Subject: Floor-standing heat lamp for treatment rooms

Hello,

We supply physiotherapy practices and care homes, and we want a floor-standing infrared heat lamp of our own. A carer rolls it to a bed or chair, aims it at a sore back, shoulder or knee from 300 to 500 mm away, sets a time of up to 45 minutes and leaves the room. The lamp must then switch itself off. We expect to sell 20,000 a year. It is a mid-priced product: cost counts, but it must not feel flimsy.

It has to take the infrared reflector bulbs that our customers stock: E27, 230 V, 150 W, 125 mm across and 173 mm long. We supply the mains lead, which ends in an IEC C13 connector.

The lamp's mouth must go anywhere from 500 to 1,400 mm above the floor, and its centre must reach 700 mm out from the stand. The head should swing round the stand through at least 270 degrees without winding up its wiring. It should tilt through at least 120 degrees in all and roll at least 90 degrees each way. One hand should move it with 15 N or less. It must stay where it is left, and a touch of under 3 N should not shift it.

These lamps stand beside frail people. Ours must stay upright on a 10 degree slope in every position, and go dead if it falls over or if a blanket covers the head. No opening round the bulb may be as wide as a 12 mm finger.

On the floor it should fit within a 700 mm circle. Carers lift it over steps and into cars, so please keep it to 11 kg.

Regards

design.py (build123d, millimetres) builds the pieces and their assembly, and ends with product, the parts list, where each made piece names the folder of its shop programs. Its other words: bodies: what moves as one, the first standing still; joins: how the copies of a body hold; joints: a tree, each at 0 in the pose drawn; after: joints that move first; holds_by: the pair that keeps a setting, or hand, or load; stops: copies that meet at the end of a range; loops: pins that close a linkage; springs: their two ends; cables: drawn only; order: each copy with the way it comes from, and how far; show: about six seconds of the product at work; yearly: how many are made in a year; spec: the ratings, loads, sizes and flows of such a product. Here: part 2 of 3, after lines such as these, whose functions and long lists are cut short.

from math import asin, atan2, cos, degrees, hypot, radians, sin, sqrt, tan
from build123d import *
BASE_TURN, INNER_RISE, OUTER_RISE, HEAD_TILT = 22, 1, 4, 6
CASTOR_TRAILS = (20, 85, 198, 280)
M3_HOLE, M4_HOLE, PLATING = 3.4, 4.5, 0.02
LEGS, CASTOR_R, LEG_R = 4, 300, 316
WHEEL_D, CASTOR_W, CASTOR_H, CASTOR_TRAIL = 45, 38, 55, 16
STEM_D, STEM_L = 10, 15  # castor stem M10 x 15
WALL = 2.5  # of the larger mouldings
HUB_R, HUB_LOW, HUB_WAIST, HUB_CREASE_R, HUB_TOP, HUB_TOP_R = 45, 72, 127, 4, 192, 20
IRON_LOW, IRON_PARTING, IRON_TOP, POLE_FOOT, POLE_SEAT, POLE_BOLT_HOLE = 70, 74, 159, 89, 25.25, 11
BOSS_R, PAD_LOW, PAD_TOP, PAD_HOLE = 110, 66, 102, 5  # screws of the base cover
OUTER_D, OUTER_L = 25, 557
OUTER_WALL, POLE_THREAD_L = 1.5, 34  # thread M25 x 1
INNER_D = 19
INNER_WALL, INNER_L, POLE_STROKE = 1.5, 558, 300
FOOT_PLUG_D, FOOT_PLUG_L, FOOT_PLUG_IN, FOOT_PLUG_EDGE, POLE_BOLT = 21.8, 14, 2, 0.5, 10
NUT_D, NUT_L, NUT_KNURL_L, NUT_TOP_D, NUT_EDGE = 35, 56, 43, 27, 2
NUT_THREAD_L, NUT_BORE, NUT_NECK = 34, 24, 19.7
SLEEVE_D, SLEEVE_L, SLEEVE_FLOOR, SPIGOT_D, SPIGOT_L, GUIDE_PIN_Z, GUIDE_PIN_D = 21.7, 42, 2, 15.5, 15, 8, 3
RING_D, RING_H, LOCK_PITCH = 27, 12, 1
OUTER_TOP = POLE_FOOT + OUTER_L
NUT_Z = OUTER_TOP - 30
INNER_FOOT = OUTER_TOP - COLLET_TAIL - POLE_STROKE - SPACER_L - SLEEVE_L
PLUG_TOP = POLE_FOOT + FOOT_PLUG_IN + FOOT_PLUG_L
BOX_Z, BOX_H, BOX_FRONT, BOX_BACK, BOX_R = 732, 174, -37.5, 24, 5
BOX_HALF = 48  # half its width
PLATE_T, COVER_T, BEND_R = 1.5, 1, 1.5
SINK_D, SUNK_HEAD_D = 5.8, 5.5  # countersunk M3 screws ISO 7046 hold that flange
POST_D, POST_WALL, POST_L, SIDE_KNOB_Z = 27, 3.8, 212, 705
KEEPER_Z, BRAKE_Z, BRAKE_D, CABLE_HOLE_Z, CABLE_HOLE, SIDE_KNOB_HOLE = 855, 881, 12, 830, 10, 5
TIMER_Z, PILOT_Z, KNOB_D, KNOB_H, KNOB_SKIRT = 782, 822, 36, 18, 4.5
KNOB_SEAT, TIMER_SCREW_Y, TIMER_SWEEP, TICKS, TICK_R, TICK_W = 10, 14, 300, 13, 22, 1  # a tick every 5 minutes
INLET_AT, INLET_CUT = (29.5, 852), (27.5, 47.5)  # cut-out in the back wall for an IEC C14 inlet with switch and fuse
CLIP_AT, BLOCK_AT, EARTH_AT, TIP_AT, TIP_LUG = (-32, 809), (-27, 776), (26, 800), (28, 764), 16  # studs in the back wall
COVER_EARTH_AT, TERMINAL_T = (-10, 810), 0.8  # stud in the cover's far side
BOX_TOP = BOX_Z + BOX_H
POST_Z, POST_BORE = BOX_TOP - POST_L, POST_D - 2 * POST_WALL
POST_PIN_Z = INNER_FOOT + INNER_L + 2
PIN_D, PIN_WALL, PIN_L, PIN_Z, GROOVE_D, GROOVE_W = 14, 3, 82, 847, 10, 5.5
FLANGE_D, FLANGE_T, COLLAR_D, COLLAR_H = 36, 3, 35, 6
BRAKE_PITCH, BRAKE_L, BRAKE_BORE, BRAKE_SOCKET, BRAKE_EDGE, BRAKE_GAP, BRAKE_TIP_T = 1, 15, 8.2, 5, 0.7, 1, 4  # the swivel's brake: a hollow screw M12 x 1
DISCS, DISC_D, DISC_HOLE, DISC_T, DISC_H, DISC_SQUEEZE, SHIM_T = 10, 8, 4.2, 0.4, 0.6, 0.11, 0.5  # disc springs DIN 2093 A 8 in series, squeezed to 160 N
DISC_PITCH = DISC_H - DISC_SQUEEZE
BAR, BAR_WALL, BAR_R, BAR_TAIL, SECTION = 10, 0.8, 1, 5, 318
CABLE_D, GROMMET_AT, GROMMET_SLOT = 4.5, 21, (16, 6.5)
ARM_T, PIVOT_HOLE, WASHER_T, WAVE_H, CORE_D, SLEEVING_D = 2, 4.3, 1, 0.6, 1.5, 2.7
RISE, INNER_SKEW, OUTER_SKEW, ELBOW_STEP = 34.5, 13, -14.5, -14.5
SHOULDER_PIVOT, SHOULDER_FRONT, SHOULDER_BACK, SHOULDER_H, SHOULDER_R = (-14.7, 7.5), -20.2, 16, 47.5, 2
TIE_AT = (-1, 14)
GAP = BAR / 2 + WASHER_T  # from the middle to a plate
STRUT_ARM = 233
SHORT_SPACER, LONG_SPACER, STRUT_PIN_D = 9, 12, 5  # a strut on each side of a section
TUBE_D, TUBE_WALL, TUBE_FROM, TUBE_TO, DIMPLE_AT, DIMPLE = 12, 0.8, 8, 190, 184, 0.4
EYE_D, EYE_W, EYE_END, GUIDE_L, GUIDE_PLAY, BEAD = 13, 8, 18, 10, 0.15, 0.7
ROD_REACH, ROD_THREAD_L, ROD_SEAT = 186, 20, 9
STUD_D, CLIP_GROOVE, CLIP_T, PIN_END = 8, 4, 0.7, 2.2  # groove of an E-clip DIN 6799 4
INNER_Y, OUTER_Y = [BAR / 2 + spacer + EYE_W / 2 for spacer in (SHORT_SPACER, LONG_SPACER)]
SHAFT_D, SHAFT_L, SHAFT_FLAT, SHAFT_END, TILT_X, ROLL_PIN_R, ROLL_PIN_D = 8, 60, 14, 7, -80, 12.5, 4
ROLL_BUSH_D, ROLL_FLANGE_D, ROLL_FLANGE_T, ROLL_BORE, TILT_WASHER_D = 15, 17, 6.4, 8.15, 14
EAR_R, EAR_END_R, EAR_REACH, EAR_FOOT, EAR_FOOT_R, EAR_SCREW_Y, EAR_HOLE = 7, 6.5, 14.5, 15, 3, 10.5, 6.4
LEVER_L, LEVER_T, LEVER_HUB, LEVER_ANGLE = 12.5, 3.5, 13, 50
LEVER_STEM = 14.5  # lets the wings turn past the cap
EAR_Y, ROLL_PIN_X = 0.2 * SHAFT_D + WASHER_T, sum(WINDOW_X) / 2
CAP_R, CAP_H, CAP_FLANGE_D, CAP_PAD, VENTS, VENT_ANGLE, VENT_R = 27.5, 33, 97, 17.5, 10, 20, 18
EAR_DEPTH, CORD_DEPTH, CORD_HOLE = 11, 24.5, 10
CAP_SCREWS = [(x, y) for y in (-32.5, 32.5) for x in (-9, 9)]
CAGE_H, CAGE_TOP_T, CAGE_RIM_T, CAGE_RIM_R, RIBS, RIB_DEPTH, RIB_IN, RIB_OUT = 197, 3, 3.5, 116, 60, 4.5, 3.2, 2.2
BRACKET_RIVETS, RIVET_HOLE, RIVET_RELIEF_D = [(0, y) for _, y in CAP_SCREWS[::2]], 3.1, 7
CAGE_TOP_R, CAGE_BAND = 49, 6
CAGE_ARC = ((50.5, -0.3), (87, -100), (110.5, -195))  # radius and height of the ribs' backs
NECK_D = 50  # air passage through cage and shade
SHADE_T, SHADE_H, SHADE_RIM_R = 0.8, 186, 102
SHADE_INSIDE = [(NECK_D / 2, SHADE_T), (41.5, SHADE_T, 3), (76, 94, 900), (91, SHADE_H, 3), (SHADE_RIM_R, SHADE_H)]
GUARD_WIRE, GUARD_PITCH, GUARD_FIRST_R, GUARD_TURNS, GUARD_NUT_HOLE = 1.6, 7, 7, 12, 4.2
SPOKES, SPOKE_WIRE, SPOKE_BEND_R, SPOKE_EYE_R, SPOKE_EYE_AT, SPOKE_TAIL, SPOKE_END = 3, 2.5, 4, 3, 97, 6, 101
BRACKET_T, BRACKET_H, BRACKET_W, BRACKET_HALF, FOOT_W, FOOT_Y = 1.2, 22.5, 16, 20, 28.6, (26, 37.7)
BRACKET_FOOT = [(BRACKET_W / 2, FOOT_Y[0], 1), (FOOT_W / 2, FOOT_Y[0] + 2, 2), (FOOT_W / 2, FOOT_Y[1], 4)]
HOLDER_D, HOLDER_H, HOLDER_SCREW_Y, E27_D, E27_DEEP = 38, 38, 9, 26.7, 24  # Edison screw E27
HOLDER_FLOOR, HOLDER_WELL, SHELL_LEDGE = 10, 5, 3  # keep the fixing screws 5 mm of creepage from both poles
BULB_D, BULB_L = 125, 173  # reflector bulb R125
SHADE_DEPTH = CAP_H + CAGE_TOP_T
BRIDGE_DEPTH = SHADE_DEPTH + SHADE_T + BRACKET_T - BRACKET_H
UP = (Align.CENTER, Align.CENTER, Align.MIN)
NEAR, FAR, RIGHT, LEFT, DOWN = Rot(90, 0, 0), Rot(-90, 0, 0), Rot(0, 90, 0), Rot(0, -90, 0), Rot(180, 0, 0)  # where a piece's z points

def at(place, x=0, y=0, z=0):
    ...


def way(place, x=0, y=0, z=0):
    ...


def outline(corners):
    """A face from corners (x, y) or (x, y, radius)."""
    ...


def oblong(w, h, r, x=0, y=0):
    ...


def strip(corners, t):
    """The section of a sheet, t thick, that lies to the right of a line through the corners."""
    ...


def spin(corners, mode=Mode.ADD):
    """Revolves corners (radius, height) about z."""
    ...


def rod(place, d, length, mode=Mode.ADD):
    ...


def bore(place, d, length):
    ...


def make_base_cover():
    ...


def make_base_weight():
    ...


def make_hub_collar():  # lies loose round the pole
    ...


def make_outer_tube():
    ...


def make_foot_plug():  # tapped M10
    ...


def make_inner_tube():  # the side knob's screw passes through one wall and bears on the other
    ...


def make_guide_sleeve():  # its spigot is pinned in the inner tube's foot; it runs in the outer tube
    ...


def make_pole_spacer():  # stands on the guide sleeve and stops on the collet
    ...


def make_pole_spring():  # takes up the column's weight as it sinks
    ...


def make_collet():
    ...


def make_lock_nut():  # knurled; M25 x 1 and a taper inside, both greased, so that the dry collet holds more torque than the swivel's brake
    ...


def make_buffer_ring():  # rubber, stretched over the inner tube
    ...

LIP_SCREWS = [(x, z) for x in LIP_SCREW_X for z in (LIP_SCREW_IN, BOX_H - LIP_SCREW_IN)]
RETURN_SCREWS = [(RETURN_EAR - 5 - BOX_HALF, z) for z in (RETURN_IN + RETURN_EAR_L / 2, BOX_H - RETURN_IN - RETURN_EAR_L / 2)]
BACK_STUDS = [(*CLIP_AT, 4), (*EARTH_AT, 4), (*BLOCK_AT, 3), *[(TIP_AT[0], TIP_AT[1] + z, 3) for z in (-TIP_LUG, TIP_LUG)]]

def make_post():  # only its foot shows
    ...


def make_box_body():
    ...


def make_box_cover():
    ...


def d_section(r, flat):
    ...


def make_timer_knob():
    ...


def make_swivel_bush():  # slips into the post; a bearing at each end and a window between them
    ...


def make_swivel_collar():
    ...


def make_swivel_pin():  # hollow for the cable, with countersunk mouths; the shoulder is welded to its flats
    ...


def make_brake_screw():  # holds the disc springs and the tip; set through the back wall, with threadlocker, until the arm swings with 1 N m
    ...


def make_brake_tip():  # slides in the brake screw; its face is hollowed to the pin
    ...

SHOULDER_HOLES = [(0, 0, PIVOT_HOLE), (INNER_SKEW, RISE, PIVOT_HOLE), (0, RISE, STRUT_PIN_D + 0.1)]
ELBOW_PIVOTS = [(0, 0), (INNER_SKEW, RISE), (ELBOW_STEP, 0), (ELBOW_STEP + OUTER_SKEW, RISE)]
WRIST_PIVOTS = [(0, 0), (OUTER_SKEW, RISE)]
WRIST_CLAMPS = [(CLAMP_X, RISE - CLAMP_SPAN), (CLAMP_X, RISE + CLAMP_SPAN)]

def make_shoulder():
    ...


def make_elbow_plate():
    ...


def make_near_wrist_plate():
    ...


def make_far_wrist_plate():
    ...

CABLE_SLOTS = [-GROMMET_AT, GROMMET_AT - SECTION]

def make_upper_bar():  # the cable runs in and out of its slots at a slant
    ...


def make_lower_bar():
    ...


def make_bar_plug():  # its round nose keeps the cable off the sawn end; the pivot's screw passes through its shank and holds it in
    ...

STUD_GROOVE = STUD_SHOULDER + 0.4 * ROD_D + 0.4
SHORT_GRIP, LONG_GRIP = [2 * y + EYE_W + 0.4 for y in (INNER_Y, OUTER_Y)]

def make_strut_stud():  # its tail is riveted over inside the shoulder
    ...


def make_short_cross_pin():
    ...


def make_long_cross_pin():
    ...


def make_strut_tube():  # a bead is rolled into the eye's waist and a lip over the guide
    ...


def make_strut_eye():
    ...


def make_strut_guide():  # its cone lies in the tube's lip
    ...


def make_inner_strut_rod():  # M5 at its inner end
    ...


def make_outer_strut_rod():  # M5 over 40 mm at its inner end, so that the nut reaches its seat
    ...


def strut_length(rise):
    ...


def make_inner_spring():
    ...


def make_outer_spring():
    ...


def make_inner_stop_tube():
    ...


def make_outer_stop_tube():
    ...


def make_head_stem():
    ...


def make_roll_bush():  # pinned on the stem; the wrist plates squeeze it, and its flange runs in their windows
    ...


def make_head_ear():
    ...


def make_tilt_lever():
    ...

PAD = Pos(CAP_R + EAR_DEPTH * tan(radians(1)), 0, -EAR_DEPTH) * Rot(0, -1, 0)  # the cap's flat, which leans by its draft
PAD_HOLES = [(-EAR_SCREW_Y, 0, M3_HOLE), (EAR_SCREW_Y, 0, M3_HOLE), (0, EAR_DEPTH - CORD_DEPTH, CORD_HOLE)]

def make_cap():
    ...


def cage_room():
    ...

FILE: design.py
def cage_outside():
    back = Edge.make_three_point_arc(*[(r, 0, z) for r, z in CAGE_ARC])
    centre, low = back.arc_center, CAGE_ARC[2][0]
    across = Plane(back @ 0, x_dir=back @ 0 - centre, z_dir=back % 0)
    section = across * outline([(0, -RIB_OUT / 2), (0, RIB_OUT / 2), (-RIB_DEPTH - 0.1, RIB_IN / 2), (-RIB_DEPTH - 0.1, -RIB_IN / 2)])
    rib = Solid.revolve(section.face(), degrees(back.length / back.radius), Axis(centre, (0, 1, 0)))
    with BuildPart() as cage:
        spin([(NECK_D / 2, 0), (CAGE_TOP_R, 0), (CAGE_TOP_R + 0.2, -CAGE_BAND - 1), (NECK_D / 2, -CAGE_BAND - 1)])
        spin([(low - 8, -CAGE_H), (CAGE_RIM_R, -CAGE_H), (CAGE_RIM_R - 0.3, CAGE_RIM_T - CAGE_H, 1.5), (low - 8, CAGE_RIM_T - CAGE_H)])
        with PolarLocations(0, RIBS, start_angle=180 / RIBS):
            add(rib)
        for x, y in CAP_SCREWS:
            bore(Pos(x, y) * DOWN, M4_HOLE, 2 * CAGE_BAND)
        for x, y in BRACKET_RIVETS:  # room for the rivets' heads
            bore(Pos(x, y) * DOWN, RIVET_RELIEF_D, 2 * CAGE_BAND)
    return cage.part

def make_cage():
    with BuildPart() as cage:
        add(cage_outside())
        add(cage_room(), mode=Mode.SUBTRACT)
    return cage.part


SPOKE_PLACES = [Rot(0, 0, 90 + 360 / SPOKES * k) for k in range(SPOKES)]
GUARD_SCREWS = [at(place, SPOKE_EYE_AT, SPOKE_EYE_R)[:2] for place in SPOKE_PLACES]
SHADE_HOLES = [(*p, M4_HOLE) for p in CAP_SCREWS] + [(*p, RIVET_HOLE) for p in BRACKET_RIVETS]  # the bracket's feet have the same
GUARD_RADII = [GUARD_FIRST_R + GUARD_PITCH / 2 * k for k in range(2 * GUARD_TURNS)]  # of the spiral's half turns
GUARD_START, GUARD_R, GUARD_CLOSE = GUARD_FIRST_R - GUARD_PITCH / 4, GUARD_RADII[-1] + GUARD_PITCH / 4, 182
SPOKE_ANGLE = 180 / SPOKES
SPOKE_ROOT = SPOKE_BEND_R / tan(radians(SPOKE_ANGLE / 2))


def make_shade():  # mouth up, as it is spun
    with BuildPart() as shade:
        revolve(Plane.XZ * strip(SHADE_INSIDE, SHADE_T), Axis.Z)
        for x, y, d in SHADE_HOLES:
            bore(Pos(x, y), d, SHADE_T)
        for x, y in GUARD_SCREWS:
            bore(Pos(x, y, SHADE_H) * DOWN, GUARD_NUT_HOLE, 2)
    return shade.part


def make_guard():  # a flat spiral of wire, with gaps too narrow for a child's finger
    with BuildPart() as guard:
        with BuildLine():
            for k, r in enumerate(GUARD_RADII):
                CenterArc((GUARD_PITCH / 4 * (1 if k % 2 else -1), 0), r, 180 * (k % 2), 180)
            CenterArc((0, 0), GUARD_R, 0, GUARD_CLOSE)
        with BuildSketch(Plane.XZ), Locations((GUARD_START, 0)):
            Circle(GUARD_WIRE / 2)
        sweep()
    return guard.part


def make_guard_spoke():  # a V of wire under the spiral; one leg ends in an eye for its screw
    with BuildPart() as spoke:
        with BuildLine() as path:
            FilletPolyline(Vector(SPOKE_END, 0).rotate(Axis.Z, SPOKE_ANGLE), (0, 0), (SPOKE_EYE_AT, 0), radius=SPOKE_BEND_R)
            eye = CenterArc((SPOKE_EYE_AT, SPOKE_EYE_R), SPOKE_EYE_R, -90, 180)
            PolarLine(eye @ 1, SPOKE_TAIL, 180)
        with BuildSketch(Plane(path.wire() @ 0, z_dir=path.wire() % 0)):
            Circle(SPOKE_WIRE / 2)
        sweep()
    return spoke.part


BRIDGE_HOLES = [(-HOLDER_SCREW_Y, M3_HOLE), (0, 4), (HOLDER_SCREW_Y, M3_HOLE)]


def make_holder_bracket():
    t, y, low = BRACKET_T, BRACKET_HALF, -BRACKET_H
    hat = strip([(FOOT_Y[1], low), (y, low, 2 * t), (y, 0, t), (-y, 0, t), (-y, low, 2 * t), (-FOOT_Y[1], low)], t)
    side = [(x, -y, r) for x, y, r in BRACKET_FOOT[::-1]] + BRACKET_FOOT
    with BuildPart() as bracket:
        extrude(Plane.YZ * hat, FOOT_W, both=True)
        extrude(outline(side + [(-x, y, r) for x, y, r in side[::-1]]), 2 * BRACKET_H, both=True, mode=Mode.INTERSECT)
        for x, y, d in SHADE_HOLES:
            bore(Pos(x, y, low), d, t)
        for y, d in BRIDGE_HOLES:
            bore(Pos(0, y), d, t)
    return bracket.part


# ---------------------------------------------------------------- bought parts

def make_ring(inside, outside, length):
    with BuildPart() as ring:
        Cylinder(outside / 2, length, align=UP)
        bore(Pos(), inside, length)
    return ring.part


def make_screw(d, length, head, high, point=0.4):
    with BuildPart() as screw:
        spin([(0, -length), (max(d / 2 - point, 0.4), -length), (d / 2, point - length), (d / 2, 0), (head / 2, 0), (head / 2, high, 0.55 * high), (0, high)])
        with Locations((0, 0, high)), PolarLocations(0, 2, angular_range=180):
            Box(0.5 * head, 0.12 * head, high, mode=Mode.SUBTRACT)
    return screw.part


def make_sunk_screw():  # M3 x 5; z = 0 is the face that it is sunk in
    r, seat = SUNK_HEAD_D / 2, (SUNK_HEAD_D - SINK_D) / 2
    with BuildPart() as screw:
        spin([(0, -4.75), (1.1, -4.75), (1.5, -4.35), (1.5, seat + 1.5 - r), (r, seat), (r, 0.25), (0, 0.25)])
        with PolarLocations(0, 2, angular_range=180):
            Box(2.8, 0.7, 2, mode=Mode.SUBTRACT)
    return screw.part


def make_nut(d, flats, high, insert=0):
    with BuildPart() as nut:
        with BuildSketch():
            RegularPolygon(flats / 2, 6, major_radius=False)
        extrude(amount=high)
        Cylinder(flats / 2 - 0.2, high + insert, align=UP)
        bore(Pos(), d, high + insert)
    return nut.part


def make_flange_nut():  # M4
    with BuildPart() as nut:
        add(make_nut(4, 7, 4.6))
        spin([(2, 0), (5, 0), (5, 0.8), (3.5, 1.5), (2, 1.5)])
    return nut.part


def make_clinch_nut(d, hole, shank, body, high):  # the sheet flows in behind its tapered shank
    return make_round([(d / 2, -shank), (hole / 2 + 0.04, -shank), (hole / 2, 0), (body / 2, 0), (body / 2, high), (d / 2, high)])


def make_bolt(d, length, flats, high):
    with BuildPart() as bolt:
        with BuildSketch():
            RegularPolygon(flats / 2, 6, major_radius=False)
        extrude(amount=high)
        rod(DOWN, d, length)
    return bolt.part


def make_round(corners):
    with BuildPart() as piece:
        spin(corners)
    return piece.part


def make_stud(d, length):
    return make_round([(0, 0), (d / 2, 0), (d / 2, length), (0, length)])


def make_screw_end(d, length):
    return make_round([(0, 0), (d / 5, 0), (d / 2, 0.6), (d / 2, length), (0, length)])


def make_rivet():  # 3 mm, as set through the shade and the bracket
    grip = SHADE_T + BRACKET_T
    return make_round([(0, 1.8), (2.6, 1.8, 1.7), (2.6, 0), (1.5, 0), (1.5, -grip), (2.6, -grip), (2.6, -grip - 1.8, 1.7), (0, -grip - 1.8)])


def make_disc_spring():  # as fitted, squeezed from its free height
    return make_round([(DISC_D / 2, 0), (DISC_D / 2, DISC_T), (DISC_HOLE / 2, DISC_PITCH), (DISC_HOLE / 2, DISC_PITCH - DISC_T)])


def make_e_clip():
    with BuildPart() as clip:
        add(make_ring(CLIP_GROOVE, 9, CLIP_T))
        extrude(outline([(0, -1.65), (5, -2.2), (5, 2.2), (0, 1.65)]), CLIP_T, mode=Mode.SUBTRACT)
    return clip.part


AXLE = Pos(CASTOR_TRAIL, 0, WHEEL_D / 2 - CASTOR_H) * NEAR


def make_castor_stem():
    with BuildPart() as stem:
        add(DOWN * make_bolt(STEM_D, STEM_L, 14, 2.5))
        rod(DOWN, 8, 24)
    return stem.part


def make_castor_hood():
    with BuildPart() as hood:
        with Locations(AXLE):
            Cylinder(WHEEL_D / 2 + 2.5, CASTOR_W - 1)
        fillet(hood.edges().filter_by(GeomType.CIRCLE), 1.5)
        with Locations(AXLE * Pos(0, -8)):
            Box(3 * WHEEL_D, WHEEL_D, WHEEL_D, align=(Align.CENTER, Align.MAX, Align.CENTER), mode=Mode.SUBTRACT)
        rod(Pos(0, 0, -2.6) * DOWN, 13.6, 25)
        with Locations(AXLE * Pos(0, 5)):  # brake pedal
            Box(32, 4, 24, align=(Align.MIN, Align.CENTER, Align.CENTER))
        for side in (AXLE, AXLE * DOWN):  # room for the wheels
            bore(side * Pos(0, 0, 7), WHEEL_D + 2, CASTOR_W)
        rod(AXLE * Pos(0, 0, 4 - CASTOR_W / 2), 6, CASTOR_W - 8)
        bore(DOWN, 8.2, 24.2)
    return hood.part


def make_castor_wheel():
    r, out = WHEEL_D / 2, CASTOR_W / 2
    return make_round([(3.1, 7.2), (r, 7.2, 1.5), (r, out, 2.5), (r - 5, out), (r - 8, out + 0.5), (0, out + 0.5), (0, out - 3.9), (3.1, out - 3.9)])


def make_side_knob_head():
    with BuildPart() as head:
        spin([(2, 0), (9, 0, 1), (8.5, 10, 2), (0, 10), (0, 6), (2, 6)])
        with PolarLocations(9.7, 10):
            Cylinder(1.7, 10, align=UP, mode=Mode.SUBTRACT)
    return head.part


def make_timer():  # z points out of the panel, x up
    with BuildPart() as timer:
        rod(DOWN, 50, 21)
        bore(DOWN, 6.1, 15)
        for y in (-TIMER_SCREW_Y, TIMER_SCREW_Y):
            bore(Pos(0, y) * DOWN, 3, 8)
        with Locations((25, -12, -12), (25, 12, -12)):  # tabs
            Box(14, 6.3, 0.8)
    return timer.part


def make_timer_shaft():  # 6 mm with a flat
    with BuildPart() as shaft:
        rod(Pos(0, 0, -15), 6, 15 + KNOB_H - 0.5)
        with Locations((-4.5, 0, 1.5)):
            Box(6, 6, KNOB_H, align=UP, mode=Mode.SUBTRACT)
    return shaft.part


def make_knob_spring():  # barbed outside; its flat is sprung onto the shaft's
    return extrude(d_section(3.3, 1.8) - d_section(3, 1.35), 5.5)


def make_pilot_lamp():
    with BuildPart() as lamp:
        spin([(0, 4), (2.3, 4, 2), (2.3, 1), (3.8, 1), (3.8, 0), (2.95, 0), (2.95, -COVER_T), (3.4, -COVER_T), (2.9, -5), (2.9, -14), (0, -14)])
        for y in (-1.5, 1.5):
            rod(Pos(0, y, -18), 1.2, 4)
    return lamp.part


INLET_TABS = {"live": (-7, -15.5), "neutral": (7, -15.5), "earth": (0, -11.5), "live in": (-4, 10.5), "neutral in": (4, 10.5), "live out": (-4, 17.5), "neutral out": (4, 17.5)}


def make_inlet():
    with BuildPart() as inlet:
        extrude(outline(oblong(31, 51.5, 2)), 3)
        extrude(outline(oblong(INLET_CUT[0] - 0.4, INLET_CUT[1] - 0.4, 2)), -24)
        extrude(Pos(0, -13.5, 3) * outline([(-12.3, -8.3), (12.3, -8.3), (12.3, 3.3), (7.3, 8.3), (-7.3, 8.3), (-12.3, 3.3)]), -16.5, mode=Mode.SUBTRACT)
        with Locations([(*tab, -14) for tab in list(INLET_TABS.values())[:3]]):  # pins
            Box(2, 4, 15.5, align=UP)
        with Locations([(*tab, -32) for tab in INLET_TABS.values()]):
            Box(0.8, 4.8, 8, align=UP)
        with Locations((0, 14, 3)):  # the rocker's well
            Box(19.2, 13, 18, mode=Mode.SUBTRACT)
        with BuildSketch(Plane.XY.offset(3)):  # the fuse drawer
            Rectangle(24, 8)
            Rectangle(23, 7, mode=Mode.SUBTRACT)
        extrude(amount=-1.5, mode=Mode.SUBTRACT)
        for s in (-1, 1):  # snaps
            extrude(Plane.XZ * outline([(13.25 * s, -PLATE_T - 0.1), (14.5 * s, -PLATE_T - 0.1), (13.25 * s, -8)]), 4, both=True)
    return inlet.part


def make_rocker():
    with BuildPart() as rocker:
        extrude(Plane.XZ * outline([(-8.8, 3.2), (0, 1.8), (8.8, 3.2), (8.2, -3), (-8.2, -3)]), 6.3, both=True)
    return rocker.part

def make_tip_switch():  # x is up; a ball rolls off its seat and opens the contacts
    with BuildPart() as switch:
        extrude(outline(oblong(2 * TIP_LUG + 8, 9, 4)), 2)
        extrude(outline(oblong(22, 20, 2)), 16)
        with Locations((0, -5, 16), (0, 5, 16)):  # tabs
            Box(4.8, 0.8, 8, align=UP)
        for x in (-TIP_LUG, TIP_LUG):
            bore(Pos(x, 0), M3_HOLE, 2)
    return switch.part


def make_terminal_block():  # wires run along x
    with BuildPart() as block:
        Box(9, 20, 3, align=UP)
        with Locations((0, -8.5), (0, 8.5)):
            Box(17, 7, 12, align=UP)
        for y in (-8.5, 8.5):
            bore(Pos(-9, y, 5) * RIGHT, 4.4, 18)
        bore(Pos(), 3.2, 3)
    return block.part


def make_p_clip():
    r = CABLE_D / 2
    with BuildPart() as clip:
        rod(Pos(-5, 10, r + 1.2) * RIGHT, CABLE_D + 2.4, 10)
        with Locations((0, 2.5)):
            Box(10, 15, 2.4, align=UP)
        bore(Pos(-5, 10, r + 1.2) * RIGHT, CABLE_D, 10)
        bore(Pos(), 4.4, 3)
    return clip.part


def make_ring_terminal():
    with BuildPart() as terminal:
        Cylinder(4, TERMINAL_T, align=UP)
        Box(7, 2.8, TERMINAL_T, align=(Align.MIN, Align.CENTER, Align.MIN))
        rod(Pos(6.2, 0, 1.7) * RIGHT, 3.3, 5)
        bore(Pos(6.2, 0, 1.7) * RIGHT, 1.7, 5)
        bore(Pos(), 4.3, 1)
    return terminal.part


def make_cut_out():  # opens the live core if the head is covered; its leads leave at -x
    with BuildPart() as cut_out:
        extrude(outline(oblong(10, 7, 2, -1.5)), TERMINAL_T)
        extrude(outline(oblong(14, 7, 1, -11.5)), 3.8)
        bore(Pos(), 3.2, TERMINAL_T)
    return cut_out.part


def make_bushing(hole, panel, head, high, cord=CABLE_D / 2):
    r = hole / 2
    return make_round([(cord, high), (head / 2, high, high / 3), (head / 2, 0), (r, 0), (r, -panel), (r + 0.4, -panel), (r - 0.3, -panel - 1.8), (cord, -panel - 1.8)])

def make_grommet():  # oval, with room round the cable
    with BuildPart() as grommet:
        for grow, z, high in ((2.5, 0, 1.2), (0, -BAR_WALL, BAR_WALL), (0.8, -BAR_WALL - 1, 1)):  # head, neck, lip
            with BuildSketch(Plane.XY.offset(z)):
                SlotOverall(*[size + grow for size in GROMMET_SLOT])
                SlotOverall(*[size - 1.3 for size in GROMMET_SLOT], mode=Mode.SUBTRACT)
            extrude(amount=high)
    return grommet.part


def make_holder():  # its back lies on z = 0
    with BuildPart() as holder:
        spin([(0, 0), (HOLDER_D / 2, 0, 2), (HOLDER_D / 2, -HOLDER_H, 1), (E27_D / 2 + 0.5, -HOLDER_H), (E27_D / 2 + 0.5, -HOLDER_FLOOR - SHELL_LEDGE),
              (E27_D / 2, -HOLDER_FLOOR - SHELL_LEDGE), (E27_D / 2, -HOLDER_FLOOR), (0, -HOLDER_FLOOR)])
        for y in (-HOLDER_SCREW_Y, HOLDER_SCREW_Y):  # the screws' heads lie deep in wells
            bore(Pos(0, y) * DOWN, M3_HOLE, HOLDER_FLOOR)
            bore(Pos(0, y, -HOLDER_FLOOR), 6.2, HOLDER_WELL)
        for x, depth in ((-13.5, HOLDER_FLOOR + SHELL_LEDGE), (13.5, HOLDER_FLOOR)):  # wells for the wires
            bore(Pos(x, 0) * DOWN, 4, depth)
    return holder.part


def make_holder_shell():
    foot = HOLDER_FLOOR + SHELL_LEDGE
    with BuildPart() as shell:
        add(Pos(0, 0, 3 - HOLDER_H) * make_ring(E27_D, E27_D + 1, HOLDER_H - 3 - foot))
        rod(Pos(-13.5, 0, -foot), 4, foot - 4)
    return shell.part


def make_holder_contact():
    with BuildPart() as contact:
        rod(Pos(0, 0, -HOLDER_FLOOR) * DOWN, 7, HOLDER_H - E27_DEEP - HOLDER_FLOOR)
        rod(Pos(13.5, 0, -7), 4, 3)
    return contact.part


def make_bulb_cap():
    return make_round([(0, 0), (5, 0), (E27_D / 2, -5), (E27_D / 2, -27), (0, -27)])


def make_bulb_glass():
    return make_round([(0, -27), (13, -27), (19, -40, 20), (20, -72, 40), (BULB_D / 2 + 2.5, 24 - BULB_L, 16), (30, -BULB_L, 60), (0, -BULB_L)])


# ---------------------------------------------------------------- places

def on(plate, p, y=0):
    return plate * Pos(p[0], y, p[1])


def link(plate, p, rise):
    """Place of a bar that rises from a pivot, and of the upright plate at its far end."""
    start = on(plate, p) * Rot(0, rise, 0)
    return start, start * Pos(-SECTION, 0, 0) * Rot(0, -rise, 0)


def strut(lower, rise, y):
    """Places of a strut's eye and of its rod's hole, with z along the strut."""
    slope = degrees(atan2(STRUT_ARM - RISE * sin(radians(rise)), RISE * cos(radians(rise))))
    eye = lower * Pos(-STRUT_ARM, y, 0) * Rot(0, slope, 0)
    return eye, eye * Pos(0, 0, strut_length(rise))


LEG_PLACES = [Rot(0, 0, BASE_TURN + 360 / LEGS * k) for k in range(LEGS)]
CASTORS = [Pos(at(leg, CASTOR_R, 0, CASTOR_H)) * Rot(0, 0, trail) for leg, trail in zip(LEG_PLACES, CASTOR_TRAILS)]
SIDE_KNOB_TIP = Pos(INNER_WALL - INNER_D / 2, 0, SIDE_KNOB_Z) * RIGHT
FRONT = Pos(BOX_FRONT, 0, 0) * LEFT  # on the cover's face: x up, z outward
TIMER, PILOT = FRONT * Pos(TIMER_Z, 0, -COVER_T), FRONT * Pos(PILOT_Z, 0, 0)
INLET = Pos(BOX_BACK, *INLET_AT) * RIGHT * Rot(0, 0, 90)  # its tabs pass beside the post, with 28 mm free behind them
CLIP, EARTH, BLOCK, *TIP_STUDS = [Pos(BOX_BACK - PLATE_T, y, z) * LEFT for y, z, _ in BACK_STUDS]
TIP_SWITCH, BRAKE = Pos(BOX_BACK - PLATE_T, *TIP_AT) * LEFT, Pos(PIN_D / 2, 0, BRAKE_Z) * RIGHT
DISC_PLACES = [BRAKE * Pos(0, 0, BRAKE_TIP_T + SHIM_T + DISC_PITCH * (k + k % 2)) * Rot(180 * k, 0, 0) for k in range(DISCS)]
SWIVEL = Pos(0, 0, BOX_TOP + FLANGE_T)
COVER_EARTH = Pos(COVER_EARTH_AT[0], BOX_HALF - COVER_T, COVER_EARTH_AT[1]) * NEAR
SHOULDER = on(SWIVEL * Pos(0, 0, COLLAR_H), SHOULDER_PIVOT)
INNER_LOWER, ELBOW = link(SHOULDER, (0, 0), INNER_RISE)
INNER_UPPER = link(SHOULDER, (INNER_SKEW, RISE), INNER_RISE)[0] * DOWN  # its cable slots face down
OUTER_LOWER, WRIST = link(ELBOW, ELBOW_PIVOTS[2], OUTER_RISE)
OUTER_UPPER = link(ELBOW, ELBOW_PIVOTS[3], OUTER_RISE)[0]
BAR_ENDS = [Pos(), Pos(-SECTION, 0, 0) * Rot(0, 0, 180)]
PIVOTS = [on(SHOULDER, p) for p in SHOULDER_HOLES[:2]] + [on(ELBOW, p) for p in ELBOW_PIVOTS] + [on(WRIST, p) for p in WRIST_PIVOTS]
ARM_BOLTS = PIVOTS + [on(ELBOW, TIE_AT)] + [on(WRIST, p) for p in WRIST_CLAMPS]
EYES, RODS = zip(*[strut(lower, rise, side * y) for lower, rise, y in ((INNER_LOWER, INNER_RISE, INNER_Y), (OUTER_LOWER, OUTER_RISE, OUTER_Y)) for side in (-1, 1)])
SEATS = [place * Pos(0, 0, ROD_SEAT - ROD_REACH) for place in RODS]
STUDS = [on(SHOULDER, (0, RISE)) * side * Pos(0, 0, GAP + ARM_T) for side in (NEAR, FAR)]
INNER_CROSS, OUTER_CROSS = [lower * Pos(-STRUT_ARM, 0, 0) * FAR for lower in (INNER_LOWER, OUTER_LOWER)]
ELBOW_CROSS = on(ELBOW, (ELBOW_STEP, RISE)) * FAR
CLIPS = [place * Pos(0, 0, z) for place, z in ((STUDS[0], STUD_GROOVE), (STUDS[1], STUD_GROOVE), (INNER_CROSS, SHORT_GRIP / 2), (ELBOW_CROSS, SHORT_GRIP / 2), (OUTER_CROSS, LONG_GRIP / 2))]
STEM = on(WRIST, (TILT_X, RISE))
EARS = STEM * Rot(0, HEAD_TILT, 0)
HEAD = EARS * Pos(-EAR_REACH, 0, 0) * PAD.inverse()
LEVER = EARS * Rot(0, -LEVER_ANGLE, 0) * FAR * Pos(0, 0, EAR_Y + PLATE_T)
SHADE, BRIDGE = HEAD * Pos(0, 0, -SHADE_DEPTH) * DOWN, HEAD * Pos(0, 0, -BRIDGE_DEPTH)
MOUTH = SHADE * Pos(0, 0, SHADE_H)
BULB = BRIDGE * Pos(0, 0, E27_DEEP - HOLDER_H)
HEAD_EARTH = BRIDGE * Pos(0, 0, BRACKET_T) * Rot(0, 0, 135)
CUT_OUT = BRIDGE * Pos(0, -HOLDER_SCREW_Y, BRACKET_T)
HOLDER_WASHERS = [CUT_OUT * Pos(0, 0, TERMINAL_T), BRIDGE * Pos(0, HOLDER_SCREW_Y, BRACKET_T)]
ON_TERMINAL = Pos(0, 0, TERMINAL_T) * Rot(0, 0, 90)
EARTH_TAGS = [EARTH * Rot(0, 0, -90), EARTH * Rot(0, 0, -90) * ON_TERMINAL, COVER_EARTH, HEAD_EARTH]

if __name__ == "__main__":
    castor_stem, castor_hood, castor_wheel = make_castor_stem(), make_castor_hood(), make_castor_wheel()
    lower_bar, upper_bar, elbow_plate, ear = make_lower_bar(), make_upper_bar(), make_elbow_plate(), make_head_ear()
    strut_tube, strut_eye, strut_guide, strut_stud = make_strut_tube(), make_strut_eye(), make_strut_guide(), make_strut_stud()
    arm_screw, lock_nut, pivot_washer, e_clip = make_screw(4, 25, 8, 3.1), make_nut(4, 7, 3.2, 1.8), make_ring(4.3, 12, WASHER_T), make_e_clip()
    m3_screw, m3_nut, flange_nut = make_screw(3, 5, 5.6, 2.4), make_nut(3, 5.5, 2.4), make_flange_nut()
    wave_washer, spring_washer, grommet, spoke = make_ring(4.3, 9, 0.5), make_ring(3.6, 6.2, 0.8), make_grommet(), make_guard_spoke()
    bar_plug, disc_spring = make_bar_plug(), make_disc_spring()
    assembly = Compound(children=[
        Rot(0, 0, BASE_TURN) * make_base_weight(),  # Base weight-1
        Rot(0, 0, BASE_TURN) * make_base_cover(),  # Base cover-1
        *[leg * Pos(BOSS_R, 0, PAD_LOW) * DOWN * make_screw(4.2, 45, 8, 3.5, 3.4) for leg in LEG_PLACES],  # Base screw
        *[place * castor_stem for place in CASTORS],  # Castor stem
        *[place * castor_hood for place in CASTORS],  # Castor hood
        *[place * AXLE * side * castor_wheel for place in CASTORS for side in (Pos(), DOWN)],  # Castor wheel
        Pos(0, 0, HUB_TOP) * make_hub_collar(),  # Hub collar-1
        Pos(0, 0, POLE_FOOT) * make_outer_tube(),  # Outer tube-1
        Pos(0, 0, POLE_FOOT + FOOT_PLUG_IN) * make_foot_plug(),  # Foot plug-1
        Pos(0, 0, IRON_LOW) * DOWN * make_ring(10.5, 20, 2),  # Pole washer-1
        Pos(0, 0, IRON_LOW - 2) * DOWN * make_ring(11.1, 18.1, 2.2),  # Pole lock washer-1
        Pos(0, 0, IRON_LOW - 4.2) * DOWN * make_bolt(POLE_BOLT, 40, 16, 6.4),  # Pole bolt-1
        Pos(0, 0, OUTER_TOP) * make_collet(),  # Collet-1
        Pos(0, 0, NUT_Z) * make_lock_nut(),  # Lock nut-1
        Pos(0, 0, INNER_FOOT) * make_inner_tube(),  # Inner tube-1
        Pos(0, 0, INNER_FOOT) * make_guide_sleeve(),  # Guide sleeve-1
        Pos(0, 0, INNER_FOOT + SLEEVE_L) * make_pole_spacer(),  # Pole spacer-1
        Pos(0, 0, PLUG_TOP) * make_pole_spring(),  # Pole spring-1
        Pos(0, -10, INNER_FOOT + GUIDE_PIN_Z) * FAR * make_ring(1.8, GUIDE_PIN_D, 20),  # Guide pin-1
        Pos(0, 0, NUT_Z + NUT_L + LOCK_PITCH) * make_buffer_ring(),  # Buffer ring-1
        Pos(0, 0, POST_Z) * make_post(),  # Post-1
        Pos(0, -POST_D / 2, CABLE_HOLE_Z) * NEAR * make_bushing(CABLE_HOLE, POST_WALL + 1, 13, 1.5, 3.3),  # Post grommet-1
        Pos(0, 13, POST_PIN_Z) * NEAR * make_ring(2.4, 4, 26),  # Post pin-1
        SIDE_KNOB_TIP * make_screw_end(4, 36),  # Side knob screw-1
        SIDE_KNOB_TIP * Pos(0, 0, 30) * make_side_knob_head(),  # Side knob head-1
        Pos(0, 0, BOX_Z) * make_box_body(),  # Box body-1
        Pos(0, 0, BOX_Z) * make_box_cover(),  # Box cover-1
        *[Pos(x, BOX_HALF, BOX_Z + z) * FAR * m3_screw for x, z in LIP_SCREWS],  # Box screw
        *[Pos(BOX_BACK, y, BOX_Z + z) * RIGHT * make_sunk_screw() for y, z in RETURN_SCREWS],  # Back screw
        TIMER * make_timer(),  # Timer-1
        TIMER * make_timer_shaft(),  # Timer shaft-1
        TIMER * Pos(0, 0, 2) * make_timer_knob(),  # Timer knob-1
        TIMER * Pos(0, 0, 2 + KNOB_SEAT) * make_knob_spring(),  # Knob spring-1
        *[TIMER * Pos(0, y, COVER_T) * m3_screw for y in (-TIMER_SCREW_Y, TIMER_SCREW_Y)],  # Timer screw
        PILOT * make_pilot_lamp(),  # Indicator lamp-1
        INLET * make_inlet(),  # Mains inlet-1
        INLET * Pos(0, 14, 2) * Rot(0, -9, 0) * make_rocker(),  # Switch rocker-1
        *[place * Pos(0, 0, -t) * make_stud(4, 8) for place, t in ((CLIP, PLATE_T), (EARTH, PLATE_T), (COVER_EARTH, COVER_T), (HEAD_EARTH, BRACKET_T))],  # Clinch stud
        *[place * Pos(0, 0, -PLATE_T) * make_stud(3, 8) for place in (BLOCK, *TIP_STUDS)],  # Block stud
        BLOCK * make_terminal_block(),  # Terminal block-1
        *[BLOCK * Pos(-6.5, y, 5) * RIGHT * make_ring(2.8, 4.4, 13) for y in (-8.5, 8.5)],  # Terminal clamp
        TIP_SWITCH * make_tip_switch(),  # Tip-over switch-1
        *[place * Pos(0, 0, z) * m3_nut for place, z in ((BLOCK, 3), (TIP_STUDS[0], 2), (TIP_STUDS[1], 2))],  # Block nut
        CLIP * make_p_clip(),  # Cable clip-1
        *[place * make_ring_terminal() for place in EARTH_TAGS],  # Earth terminal
        *[place * flange_nut for place in (CLIP * Pos(0, 0, 2.4), *[tag * ON_TERMINAL for tag in EARTH_TAGS[1:]])],  # Stud nut
        Pos(0, 0, BOX_TOP) * make_swivel_bush(),  # Swivel bush-1
        Pos(-POST_D / 2, 0, KEEPER_Z) * LEFT * make_screw(4, 8, 8, 3.1),  # Keeper screw-1
        BRAKE * Pos(0, 0, BRAKE_GAP) * make_brake_screw(),  # Brake screw-1
        *[place * disc_spring for place in DISC_PLACES],  # Disc spring
        BRAKE * Pos(0, 0, BRAKE_TIP_T) * make_ring(4, DISC_D, SHIM_T),  # Brake shim-1
        BRAKE * make_brake_tip(),  # Brake tip-1
        Pos(0, 0, PIN_Z) * make_swivel_pin(),  # Swivel pin-1
        SWIVEL * make_swivel_collar(),  # Swivel collar-1
        SWIVEL * Pos(0, 0, COLLAR_H) * make_shoulder(),  # Shoulder-1
        *[place * lower_bar for place in (INNER_LOWER, OUTER_LOWER)],  # Lower bar
        *[place * upper_bar for place in (INNER_UPPER, OUTER_UPPER)],  # Upper bar
        *[place * Pos(x, 0, BAR / 2) * grommet for place in (INNER_UPPER, OUTER_UPPER) for x in CABLE_SLOTS],  # Grommet
        *[place * end * bar_plug for place in (INNER_UPPER, OUTER_UPPER) for end in BAR_ENDS],  # Bar plug
        *[ELBOW * Pos(0, y, 0) * NEAR * elbow_plate for y in (-GAP, GAP + ARM_T)],  # Elbow plate
        on(ELBOW, TIE_AT, GAP) * NEAR * make_ring(4.3, 8, 2 * GAP),  # Tie sleeve-1

        WRIST * Pos(0, -GAP, 0) * NEAR * make_near_wrist_plate(),  # Near wrist plate-1
        WRIST * Pos(0, GAP, 0) * NEAR * make_far_wrist_plate(),  # Far wrist plate-1
        *[place * side * Pos(0, 0, BAR / 2) * pivot_washer for side in (NEAR, FAR) for place in PIVOTS],  # Friction washer
        *[place * NEAR * Pos(0, 0, GAP + ARM_T) * arm_screw for place in ARM_BOLTS],  # Arm screw
        *[place * FAR * Pos(0, 0, GAP + ARM_T) * wave_washer for place in ARM_BOLTS],  # Wave washer
        *[place * FAR * Pos(0, 0, GAP + ARM_T + WAVE_H) * lock_nut for place in ARM_BOLTS],  # Arm nut
        *[place * strut_stud for place in STUDS],  # Strut stud
        *[place * Pos(0, 0, -SHORT_GRIP / 2) * make_short_cross_pin() for place in (INNER_CROSS, ELBOW_CROSS)],  # Short cross pin
        OUTER_CROSS * Pos(0, 0, -LONG_GRIP / 2) * make_long_cross_pin(),  # Long cross pin-1
        *[place * e_clip for place in CLIPS],  # Pin clip
        *[INNER_CROSS * side * Pos(0, 0, BAR / 2) * make_ring(5.3, 10, SHORT_SPACER) for side in (DOWN, Pos())],  # Short spacer
        *[place * side * Pos(0, 0, y) * make_ring(5.3, 10, LONG_SPACER) for place, y in ((ELBOW_CROSS, GAP + ARM_T), (OUTER_CROSS, BAR / 2)) for side in (DOWN, Pos())],  # Long spacer
        *[place * strut_eye for place in EYES],  # Strut eye
        *[place * strut_tube for place in EYES],  # Strut tube

        *[place * Pos(0, 0, TUBE_TO - GUIDE_L) * strut_guide for place in EYES],  # Strut guide
        *[place * make_inner_strut_rod() for place in RODS[:2]],  # Inner strut rod
        *[place * make_outer_strut_rod() for place in RODS[2:]],  # Outer strut rod
        *[place * DOWN * make_ring(5.3, 10, 1) for place in SEATS],  # Rod washer
        *[place * Pos(0, 0, -1) * DOWN * make_nut(5, 8, 4.7, 1.5) for place in SEATS],  # Rod nut
        *[place * make_inner_spring() for place in SEATS[:2]],  # Inner spring
        *[place * make_outer_spring() for place in SEATS[2:]],  # Outer spring
        *[place * make_inner_stop_tube() for place in SEATS[:2]],  # Inner stop tube
        *[place * make_outer_stop_tube() for place in SEATS[2:]],  # Outer stop tube
        on(WRIST, (ROLL_PIN_X, RISE)) * LEFT * make_roll_bush(),  # Roll bush-1
        STEM * LEFT * make_head_stem(),  # Head stem-1
        on(WRIST, (ROLL_PIN_X, RISE - ROLL_PIN_R)) * make_stud(ROLL_PIN_D, 20),  # Roll pin-1
        *[STEM * side * Pos(0, 0, EAR_Y - WASHER_T) * make_ring(5.3, TILT_WASHER_D, WASHER_T) for side in (NEAR, FAR)],  # Tilt washer
        *[EARS * side * ear for side in (DOWN, Pos())],  # Head ear
        EARS * NEAR * Pos(0, 0, EAR_Y + PLATE_T) * make_clinch_nut(5, EAR_HOLE, 0.9, 8.7, 2),  # Clinch nut-1
        LEVER * make_tilt_lever(),  # Tilt lever-1
        LEVER * Pos(0, 0, LEVER_STEM) * make_bolt(5, 25, 8, 3.5),  # Tilt bolt-1
        HEAD * make_cap(),  # Cap-1
        *[HEAD * PAD * Pos(PLATE_T, y, 0) * RIGHT * spring_washer for y in (-EAR_SCREW_Y, EAR_SCREW_Y)],  # Ear washer
        *[HEAD * PAD * Pos(PLATE_T + 0.8, y, 0) * RIGHT * make_screw(3, 10, 5.6, 2.4) for y in (-EAR_SCREW_Y, EAR_SCREW_Y)],  # Ear screw
        *[HEAD * PAD * Pos(-WALL, y, 0) * LEFT * make_nut(3, 5.5, 2.4, 1.3) for y in (-EAR_SCREW_Y, EAR_SCREW_Y)],  # Ear nut
        HEAD * PAD * Pos(0, *PAD_HOLES[2][:2]) * RIGHT * make_bushing(CORD_HOLE, WALL, 11.5, 4),  # Strain relief-1
        HEAD * Pos(0, 0, -CAP_H) * make_cage(),  # Cage-1
        SHADE * make_shade(),  # Shade-1
        BRIDGE * make_holder_bracket(),  # Holder bracket-1
        *[SHADE * Pos(x, y) * DOWN * make_rivet() for x, y in BRACKET_RIVETS],  # Bracket rivet
        *[HEAD * Pos(x, y, WALL - CAP_H) * wave_washer for x, y in CAP_SCREWS],  # Cap washer
        *[HEAD * Pos(x, y, WALL - CAP_H + 0.5) * make_screw(4, 16, 8, 3.1) for x, y in CAP_SCREWS],  # Cap screw
        *[BRIDGE * Pos(x, y, -BRACKET_H) * DOWN * flange_nut for x, y in CAP_SCREWS],  # Cap nut
        BRIDGE * make_holder(),  # Lamp holder-1
        BRIDGE * make_holder_shell(),  # Holder shell-1
        BRIDGE * make_holder_contact(),  # Holder contact-1
        *[BRIDGE * Pos(0, y, HOLDER_WELL - HOLDER_FLOOR) * DOWN * make_screw(3, 12, 5.6, 2.4) for y in (-HOLDER_SCREW_Y, HOLDER_SCREW_Y)],  # Holder screw
        CUT_OUT * make_cut_out(),  # Thermal cut-out-1
        *[place * spring_washer for place in HOLDER_WASHERS],  # Holder washer
        *[place * Pos(0, 0, 0.8) * m3_nut for place in HOLDER_WASHERS],  # Holder nut
        BULB * make_bulb_cap(),  # Bulb cap-1
        BULB * make_bulb_glass(),  # Bulb glass-1
        MOUTH * SPOKE_PLACES[0] * Pos(0, 0, -GUARD_WIRE / 2) * make_guard(),  # Guard-1
        *[MOUTH * place * Pos(0, 0, SPOKE_WIRE / 2) * spoke for place in SPOKE_PLACES],  # Guard spoke
        *[MOUTH * Pos(x, y, -SHADE_T) * DOWN * make_clinch_nut(3, GUARD_NUT_HOLE, 0.75, 6.3, 1.5) for x, y in GUARD_SCREWS],  # Guard nut
        *[MOUTH * Pos(x, y, SPOKE_WIRE) * make_ring(3.2, 7, 0.5) for x, y in GUARD_SCREWS],  # Guard washer
        *[MOUTH * Pos(x, y, SPOKE_WIRE + 0.5) * make_screw(3, 6, 5.6, 2.4) for x, y in GUARD_SCREWS],  # Guard screw
    ])


# ---------------------------------------------------------------- product

def copies(name, *numbers):
    return [f"{name}-{n}" for n in numbers]


def one(*names):
    return [f"{name}-1" for name in names]


def thread(male, d, pitch, start, end):
    return {"male": male, "d": d, "pitch": pitch, "from": start, "to": end}


def tapped(place, d, length):
    return thread(False, d, {3: 0.5, 4: 0.7}[d], at(place), at(place, z=length))


def unit(name, material, finish, grams, **more):
    return {"bought": name, "material": material, "finish": finish, "grams": grams, **more}


def hinge(name, base, moves, place, axis, **more):
    return {"name": name, "type": "hinge", "on": base, "moves": moves, "at": at(place), "axis": axis, **more}


def put(names, direction, travel, **more):
    return {"put": [names] if isinstance(names, str) else names, "from": direction, "travel": travel, **more}


def group(name, first, *steps):
    return {"group": name, "steps": [{"put": [first]}, *steps]}


def cable(d, finish, *points):
    """Points are (body, place, position there, direction there)."""
    return {"d": d, "finish": finish, "through": [[body, at(place, *p), way(place, *v)] for body, place, p, v in points]}


X, Y, Z, MINUS_X, MINUS_Y, MINUS_Z = [1, 0, 0], [0, 1, 0], [0, 0, 1], [-1, 0, 0], [0, -1, 0], [0, 0, -1]
BLACK, PLASTIC, DC01, S235, S355 = "black paint", "black plastic", "steel DC01", "mild steel S235", "structural steel S355"
MADE = {
    "Base weight": ("cast iron", BLACK), "Base cover": ("ABS", "#1e1c12 plastic"), "Hub collar": ("ABS", PLASTIC),
    "Outer tube": (S235, BLACK), "Foot plug": (S235, BLACK), "Inner tube": (S355, "chrome"), "Guide sleeve": ("acetal (POM)", "white plastic"),
    "Pole spacer": ("aluminium 6063-T6", "aluminium"), "Pole spring": ("spring steel", "blackened steel"),
    "Collet": ("acetal (POM)", PLASTIC), "Lock nut": ("aluminium 6061-T6", "aluminium"), "Buffer ring": ("rubber NR", "black rubber"),
    "Post": (S235, BLACK), "Box body": (DC01, BLACK), "Box cover": (DC01, BLACK), "Timer knob": ("ABS", PLASTIC),
    "Swivel bush": ("acetal (POM)", PLASTIC), "Swivel collar": ("zinc", "chrome"), "Swivel pin": (S355, BLACK), "Shoulder": (S355, BLACK),
    "Brake screw": ("free-cutting steel 11SMnPb30", "blackened steel"), "Brake tip": ("PA6", "white plastic"),
    "Lower bar": (S235, BLACK), "Upper bar": (S235, BLACK), "Bar plug": ("PA6", PLASTIC), "Elbow plate": (S355, BLACK), "Near wrist plate": (S355, BLACK), "Far wrist plate": (S355, BLACK),
    "Strut stud": ("cold-heading steel C10C", "zinc steel"), "Short cross pin": ("bolt steel 23MnB4", "zinc steel"), "Long cross pin": ("bolt steel 23MnB4", "zinc steel"),
    "Strut eye": ("zinc", "nickel"), "Strut tube": ("aluminium 6063-T6", BLACK), "Strut guide": ("acetal (POM)", PLASTIC), "Inner strut rod": (S235, "zinc steel"), "Outer strut rod": (S235, "zinc steel"),
    "Inner spring": ("spring steel", "blackened steel"), "Outer spring": ("spring steel", "blackened steel"),
    "Inner stop tube": ("aluminium 6063-T6", "aluminium"), "Outer stop tube": ("aluminium 6063-T6", "aluminium"),
    "Roll bush": ("PA6", "white plastic"), "Head stem": (S355, "chrome"), "Head ear": (S355, "chrome"), "Tilt lever": ("aluminium A380", BLACK),
    "Cap": ("PBT-GF30 V0", PLASTIC), "Cage": ("PA6-GF30 V0", "#e4e6ee plastic"), "Shade": ("aluminium 3003-H14", BLACK),
    "Holder bracket": (DC01, "zinc steel"), "Guard": ("stainless steel 304", "stainless steel"), "Guard spoke": ("stainless steel 304", "stainless steel")}
MORE = {
    "Outer tube": {"threads": [thread(True, OUTER_D, LOCK_PITCH, [0, 0, OUTER_L], [0, 0, OUTER_L - POLE_THREAD_L])]},
    "Lock nut": {"threads": [thread(False, OUTER_D, LOCK_PITCH, [0, 0, 0], [0, 0, NUT_THREAD_L])]},
    "Brake screw": {"threads": [thread(True, BRAKE_D, BRAKE_PITCH, [0, 0, 0], [0, 0, BRAKE_L])]},
    "Post": {"threads": [thread(False, BRAKE_D, BRAKE_PITCH, [POST_D / 2, 0, BRAKE_Z - POST_Z], [PIN_D / 2, 0, BRAKE_Z - POST_Z])]},
    **{name: {"set": True} for name in ("Pole spacer", "Strut stud", "Strut tube", "Inner stop tube", "Outer stop tube")}, "Shade": {"inside": "aluminium"}, "Pin clip": {"finish": "zinc steel"}}
STANDARD = {  # machine screws of class 8.8; the keeper screw has a locking patch
    "Base screw": "TAPPING 4.2x45", "Pole washer": "ISO7089 M10", "Pole bolt": "ISO4017 M10x40", "Box screw": "ISO7045 M3x5", "Timer screw": "ISO7045 M3x5",
    "Clinch stud": "STUD M4x8", "Block stud": "STUD M3x8", "Block nut": "ISO4032 M3", "Keeper screw": "ISO7045 M4x8",
    "Arm screw": "ISO7045 M4x25", "Wave washer": "DIN137 M4", "Arm nut": "ISO10511 M4", "Pin clip": "DIN6799 4", "Rod washer": "ISO7089 M5", "Rod nut": "ISO7040 M5",
    "Clinch nut": "CLINCH M5", "Tilt bolt": "ISO4017 M5x25", "Ear screw": "ISO7045 M3x10", "Bracket rivet": "RIVET 3x2", "Cap washer": "DIN137 M4",
    "Cap screw": "ISO7045 M4x16", "Holder screw": "ISO7045 M3x12", "Holder nut": "ISO4032 M3", "Guard washer": "ISO7089 M3", "Guard screw": "ISO7045 M3x6"}
CASTOR, SIDE_KNOB = "hooded furniture castor with brake pedal, two 45 mm wheels, M10 x 15, 30 kg", "fluted thumb knob 18, M4 x 30 stud of stainless steel A2-70"
CLOCKWORK, MAINS = "clockwork timer switch, 60 min, 250 V 15 A", "IEC appliance inlet with switch and fuse, C14, 10 A, snap-in, 1.5 mm"  # fuse T 1.6 A
TERMINALS, SOCKET, INFRARED = "terminal block, 2 poles, 2.5 mm2, 450 V", "porcelain lamp holder E27, 250 V 4 A", "infrared reflector bulb R125 E27, 230 V 150 W"
UNITS = {
    "Castor stem": unit(CASTOR, "zinc steel", "zinc steel", 22, threads=[thread(True, STEM_D, 1.5, [0, 0, 0], [0, 0, STEM_L])]), "Castor hood": unit(CASTOR, "PA6", PLASTIC, 24), "Castor wheel": unit(CASTOR, "PA6", PLASTIC, 13),
    "Post pin": unit("slotted spring pin ISO 8752 4 x 26", "spring steel", "blackened steel", 1.5, flexible=True),
    "Guide pin": unit("slotted spring pin ISO 8752 3 x 20", "spring steel", "blackened steel", 0.7, flexible=True),
    "Roll pin": unit("grooved pin ISO 8740 4 x 20, hardened", "alloy steel 42CrMo4", "zinc steel", 2),
    "Pole lock washer": unit("spring lock washer M10, DIN 127 B, 10.2 x 18.1 x 2.2", "zinc steel", "zinc steel", 2.5),
    **{name: unit("spring lock washer M3, DIN 127 B, 3.1 x 6.2 x 0.8", "zinc steel", "zinc steel", 0.1) for name in ("Holder washer", "Ear washer")},
    "Ear nut": unit("all-metal prevailing torque nut M3, DIN 980 V", "steel, class 8", "zinc steel", 0.5, threads=[tapped(Pos(), 3, 3.7)]),
    "Disc spring": unit("disc spring DIN 2093 A, 8 x 4.2 x 0.4, 210 N", "spring steel 51CrV4", "blackened steel", 0.11, flexible=True),
    "Brake shim": unit("shim ring 4 x 8 x 0.5, steel, DIN 988", "steel strip, cold rolled", "steel", 0.15),
    "Back screw": unit("countersunk screw M3 x 5, ISO 7046, cross recess", "steel, class 8.8", "zinc steel", 0.3, threads=[thread(True, 3, 0.5, [0, 0, -1.4], [0, 0, -4.75])]),
    "Tip-over switch": unit("tip-over safety switch, ball type, opens at 45 degrees, 250 V 10 A", "PA6", PLASTIC, 14),
    **{name: unit("serrated flange nut M4, class 8, zinc plated", "steel, class 8", "zinc steel", 1.5, threads=[tapped(Pos(), 4, 4.6)]) for name in ("Stud nut", "Cap nut")},
    "Guard nut": unit("self-clinching nut M3 for 0.8 mm sheet", "zinc steel", "zinc steel", 0.3, threads=[tapped(Pos(0, 0, -0.75), 3, 2.25)]),
    "Knob spring": unit("barbed knob spring clip for a 6 mm shaft with a flat", "spring steel", "blackened steel", 0.3, flexible=True),
    "Thermal cut-out": unit("thermal cut-out 150 C, opens when hot, 250 V 5 A, insulated, with leads and fixing tab", "PPS-GF40", PLASTIC, 2),
    "Side knob screw": unit(SIDE_KNOB, "stainless steel 304", "stainless steel", 3.5, threads=[thread(True, 4, 0.7, [0, 0, 0], [0, 0, 30])]), "Side knob head": unit(SIDE_KNOB, "PA6", PLASTIC, 2),
    "Timer": unit(CLOCKWORK, "bakelite", PLASTIC, 70, threads=[tapped(Pos(0, y) * DOWN, 3, 8) for y in (-TIMER_SCREW_Y, TIMER_SCREW_Y)]),
    "Timer shaft": unit(CLOCKWORK, "zinc steel", "zinc steel", 6),
    "Indicator lamp": unit("neon indicator lamp, 230 V, snap-in, 6 mm hole", "PC", "#8fa070 plastic", 1),
    "Mains inlet": unit(MAINS, "PA6", PLASTIC, 27), "Switch rocker": unit(MAINS, "PC", "red plastic", 1.5),
    "Terminal block": unit(TERMINALS, "PA6", "white plastic", 3), "Terminal clamp": unit(TERMINALS, "brass", "brass", 1),
    "Cable clip": unit("nylon P-clip for a 4.5 mm cable, M4", "PA6", PLASTIC, 0.6, flexible=True),
    "Earth terminal": unit("crimp ring terminal M4, 0.5-1.5 mm2", "copper", "tin", 0.6),
    "Grommet": unit("oval rubber grommet for a 16 x 6.5 mm slot, 0.8 mm panel", "rubber", "black rubber", 0.3),
    "Post grommet": unit("rubber grommet for a 10 mm hole, 4 mm wall", "rubber", "black rubber", 0.5),
    "Strain relief": unit("strain relief bushing, hole 10, round cord 4.5", "PA6", "white plastic", 0.9),
    "Friction washer": unit("plastic washer M4, 4.3 x 12 x 1, wide, nylon", "PA6", PLASTIC, 0.1),
    "Tie sleeve": unit("aluminium round spacer M4 x 12, plain, outside 8", "aluminium", "aluminium", 1.2),
    **{name: unit(f"round spacer M5 x {length}, bore 5.3, outside 10, nylon", "PA6", "white plastic", 0.4) for name, length in (("Short spacer", SHORT_SPACER), ("Long spacer", LONG_SPACER))},
    "Tilt washer": unit("vulcanised fibre friction washer 5.3 x 14 x 1", "phenolic laminate", "grey plastic", 0.2),
    "Lamp holder": unit(SOCKET, "porcelain", "white ceramic", 60), "Holder contact": unit(SOCKET, "brass", "brass", 2),
    "Holder shell": unit(SOCKET, "brass", "brass", 7, threads=[thread(False, E27_D, 3.63, [0, 0, 3 - HOLDER_H], [0, 0, -19])]),
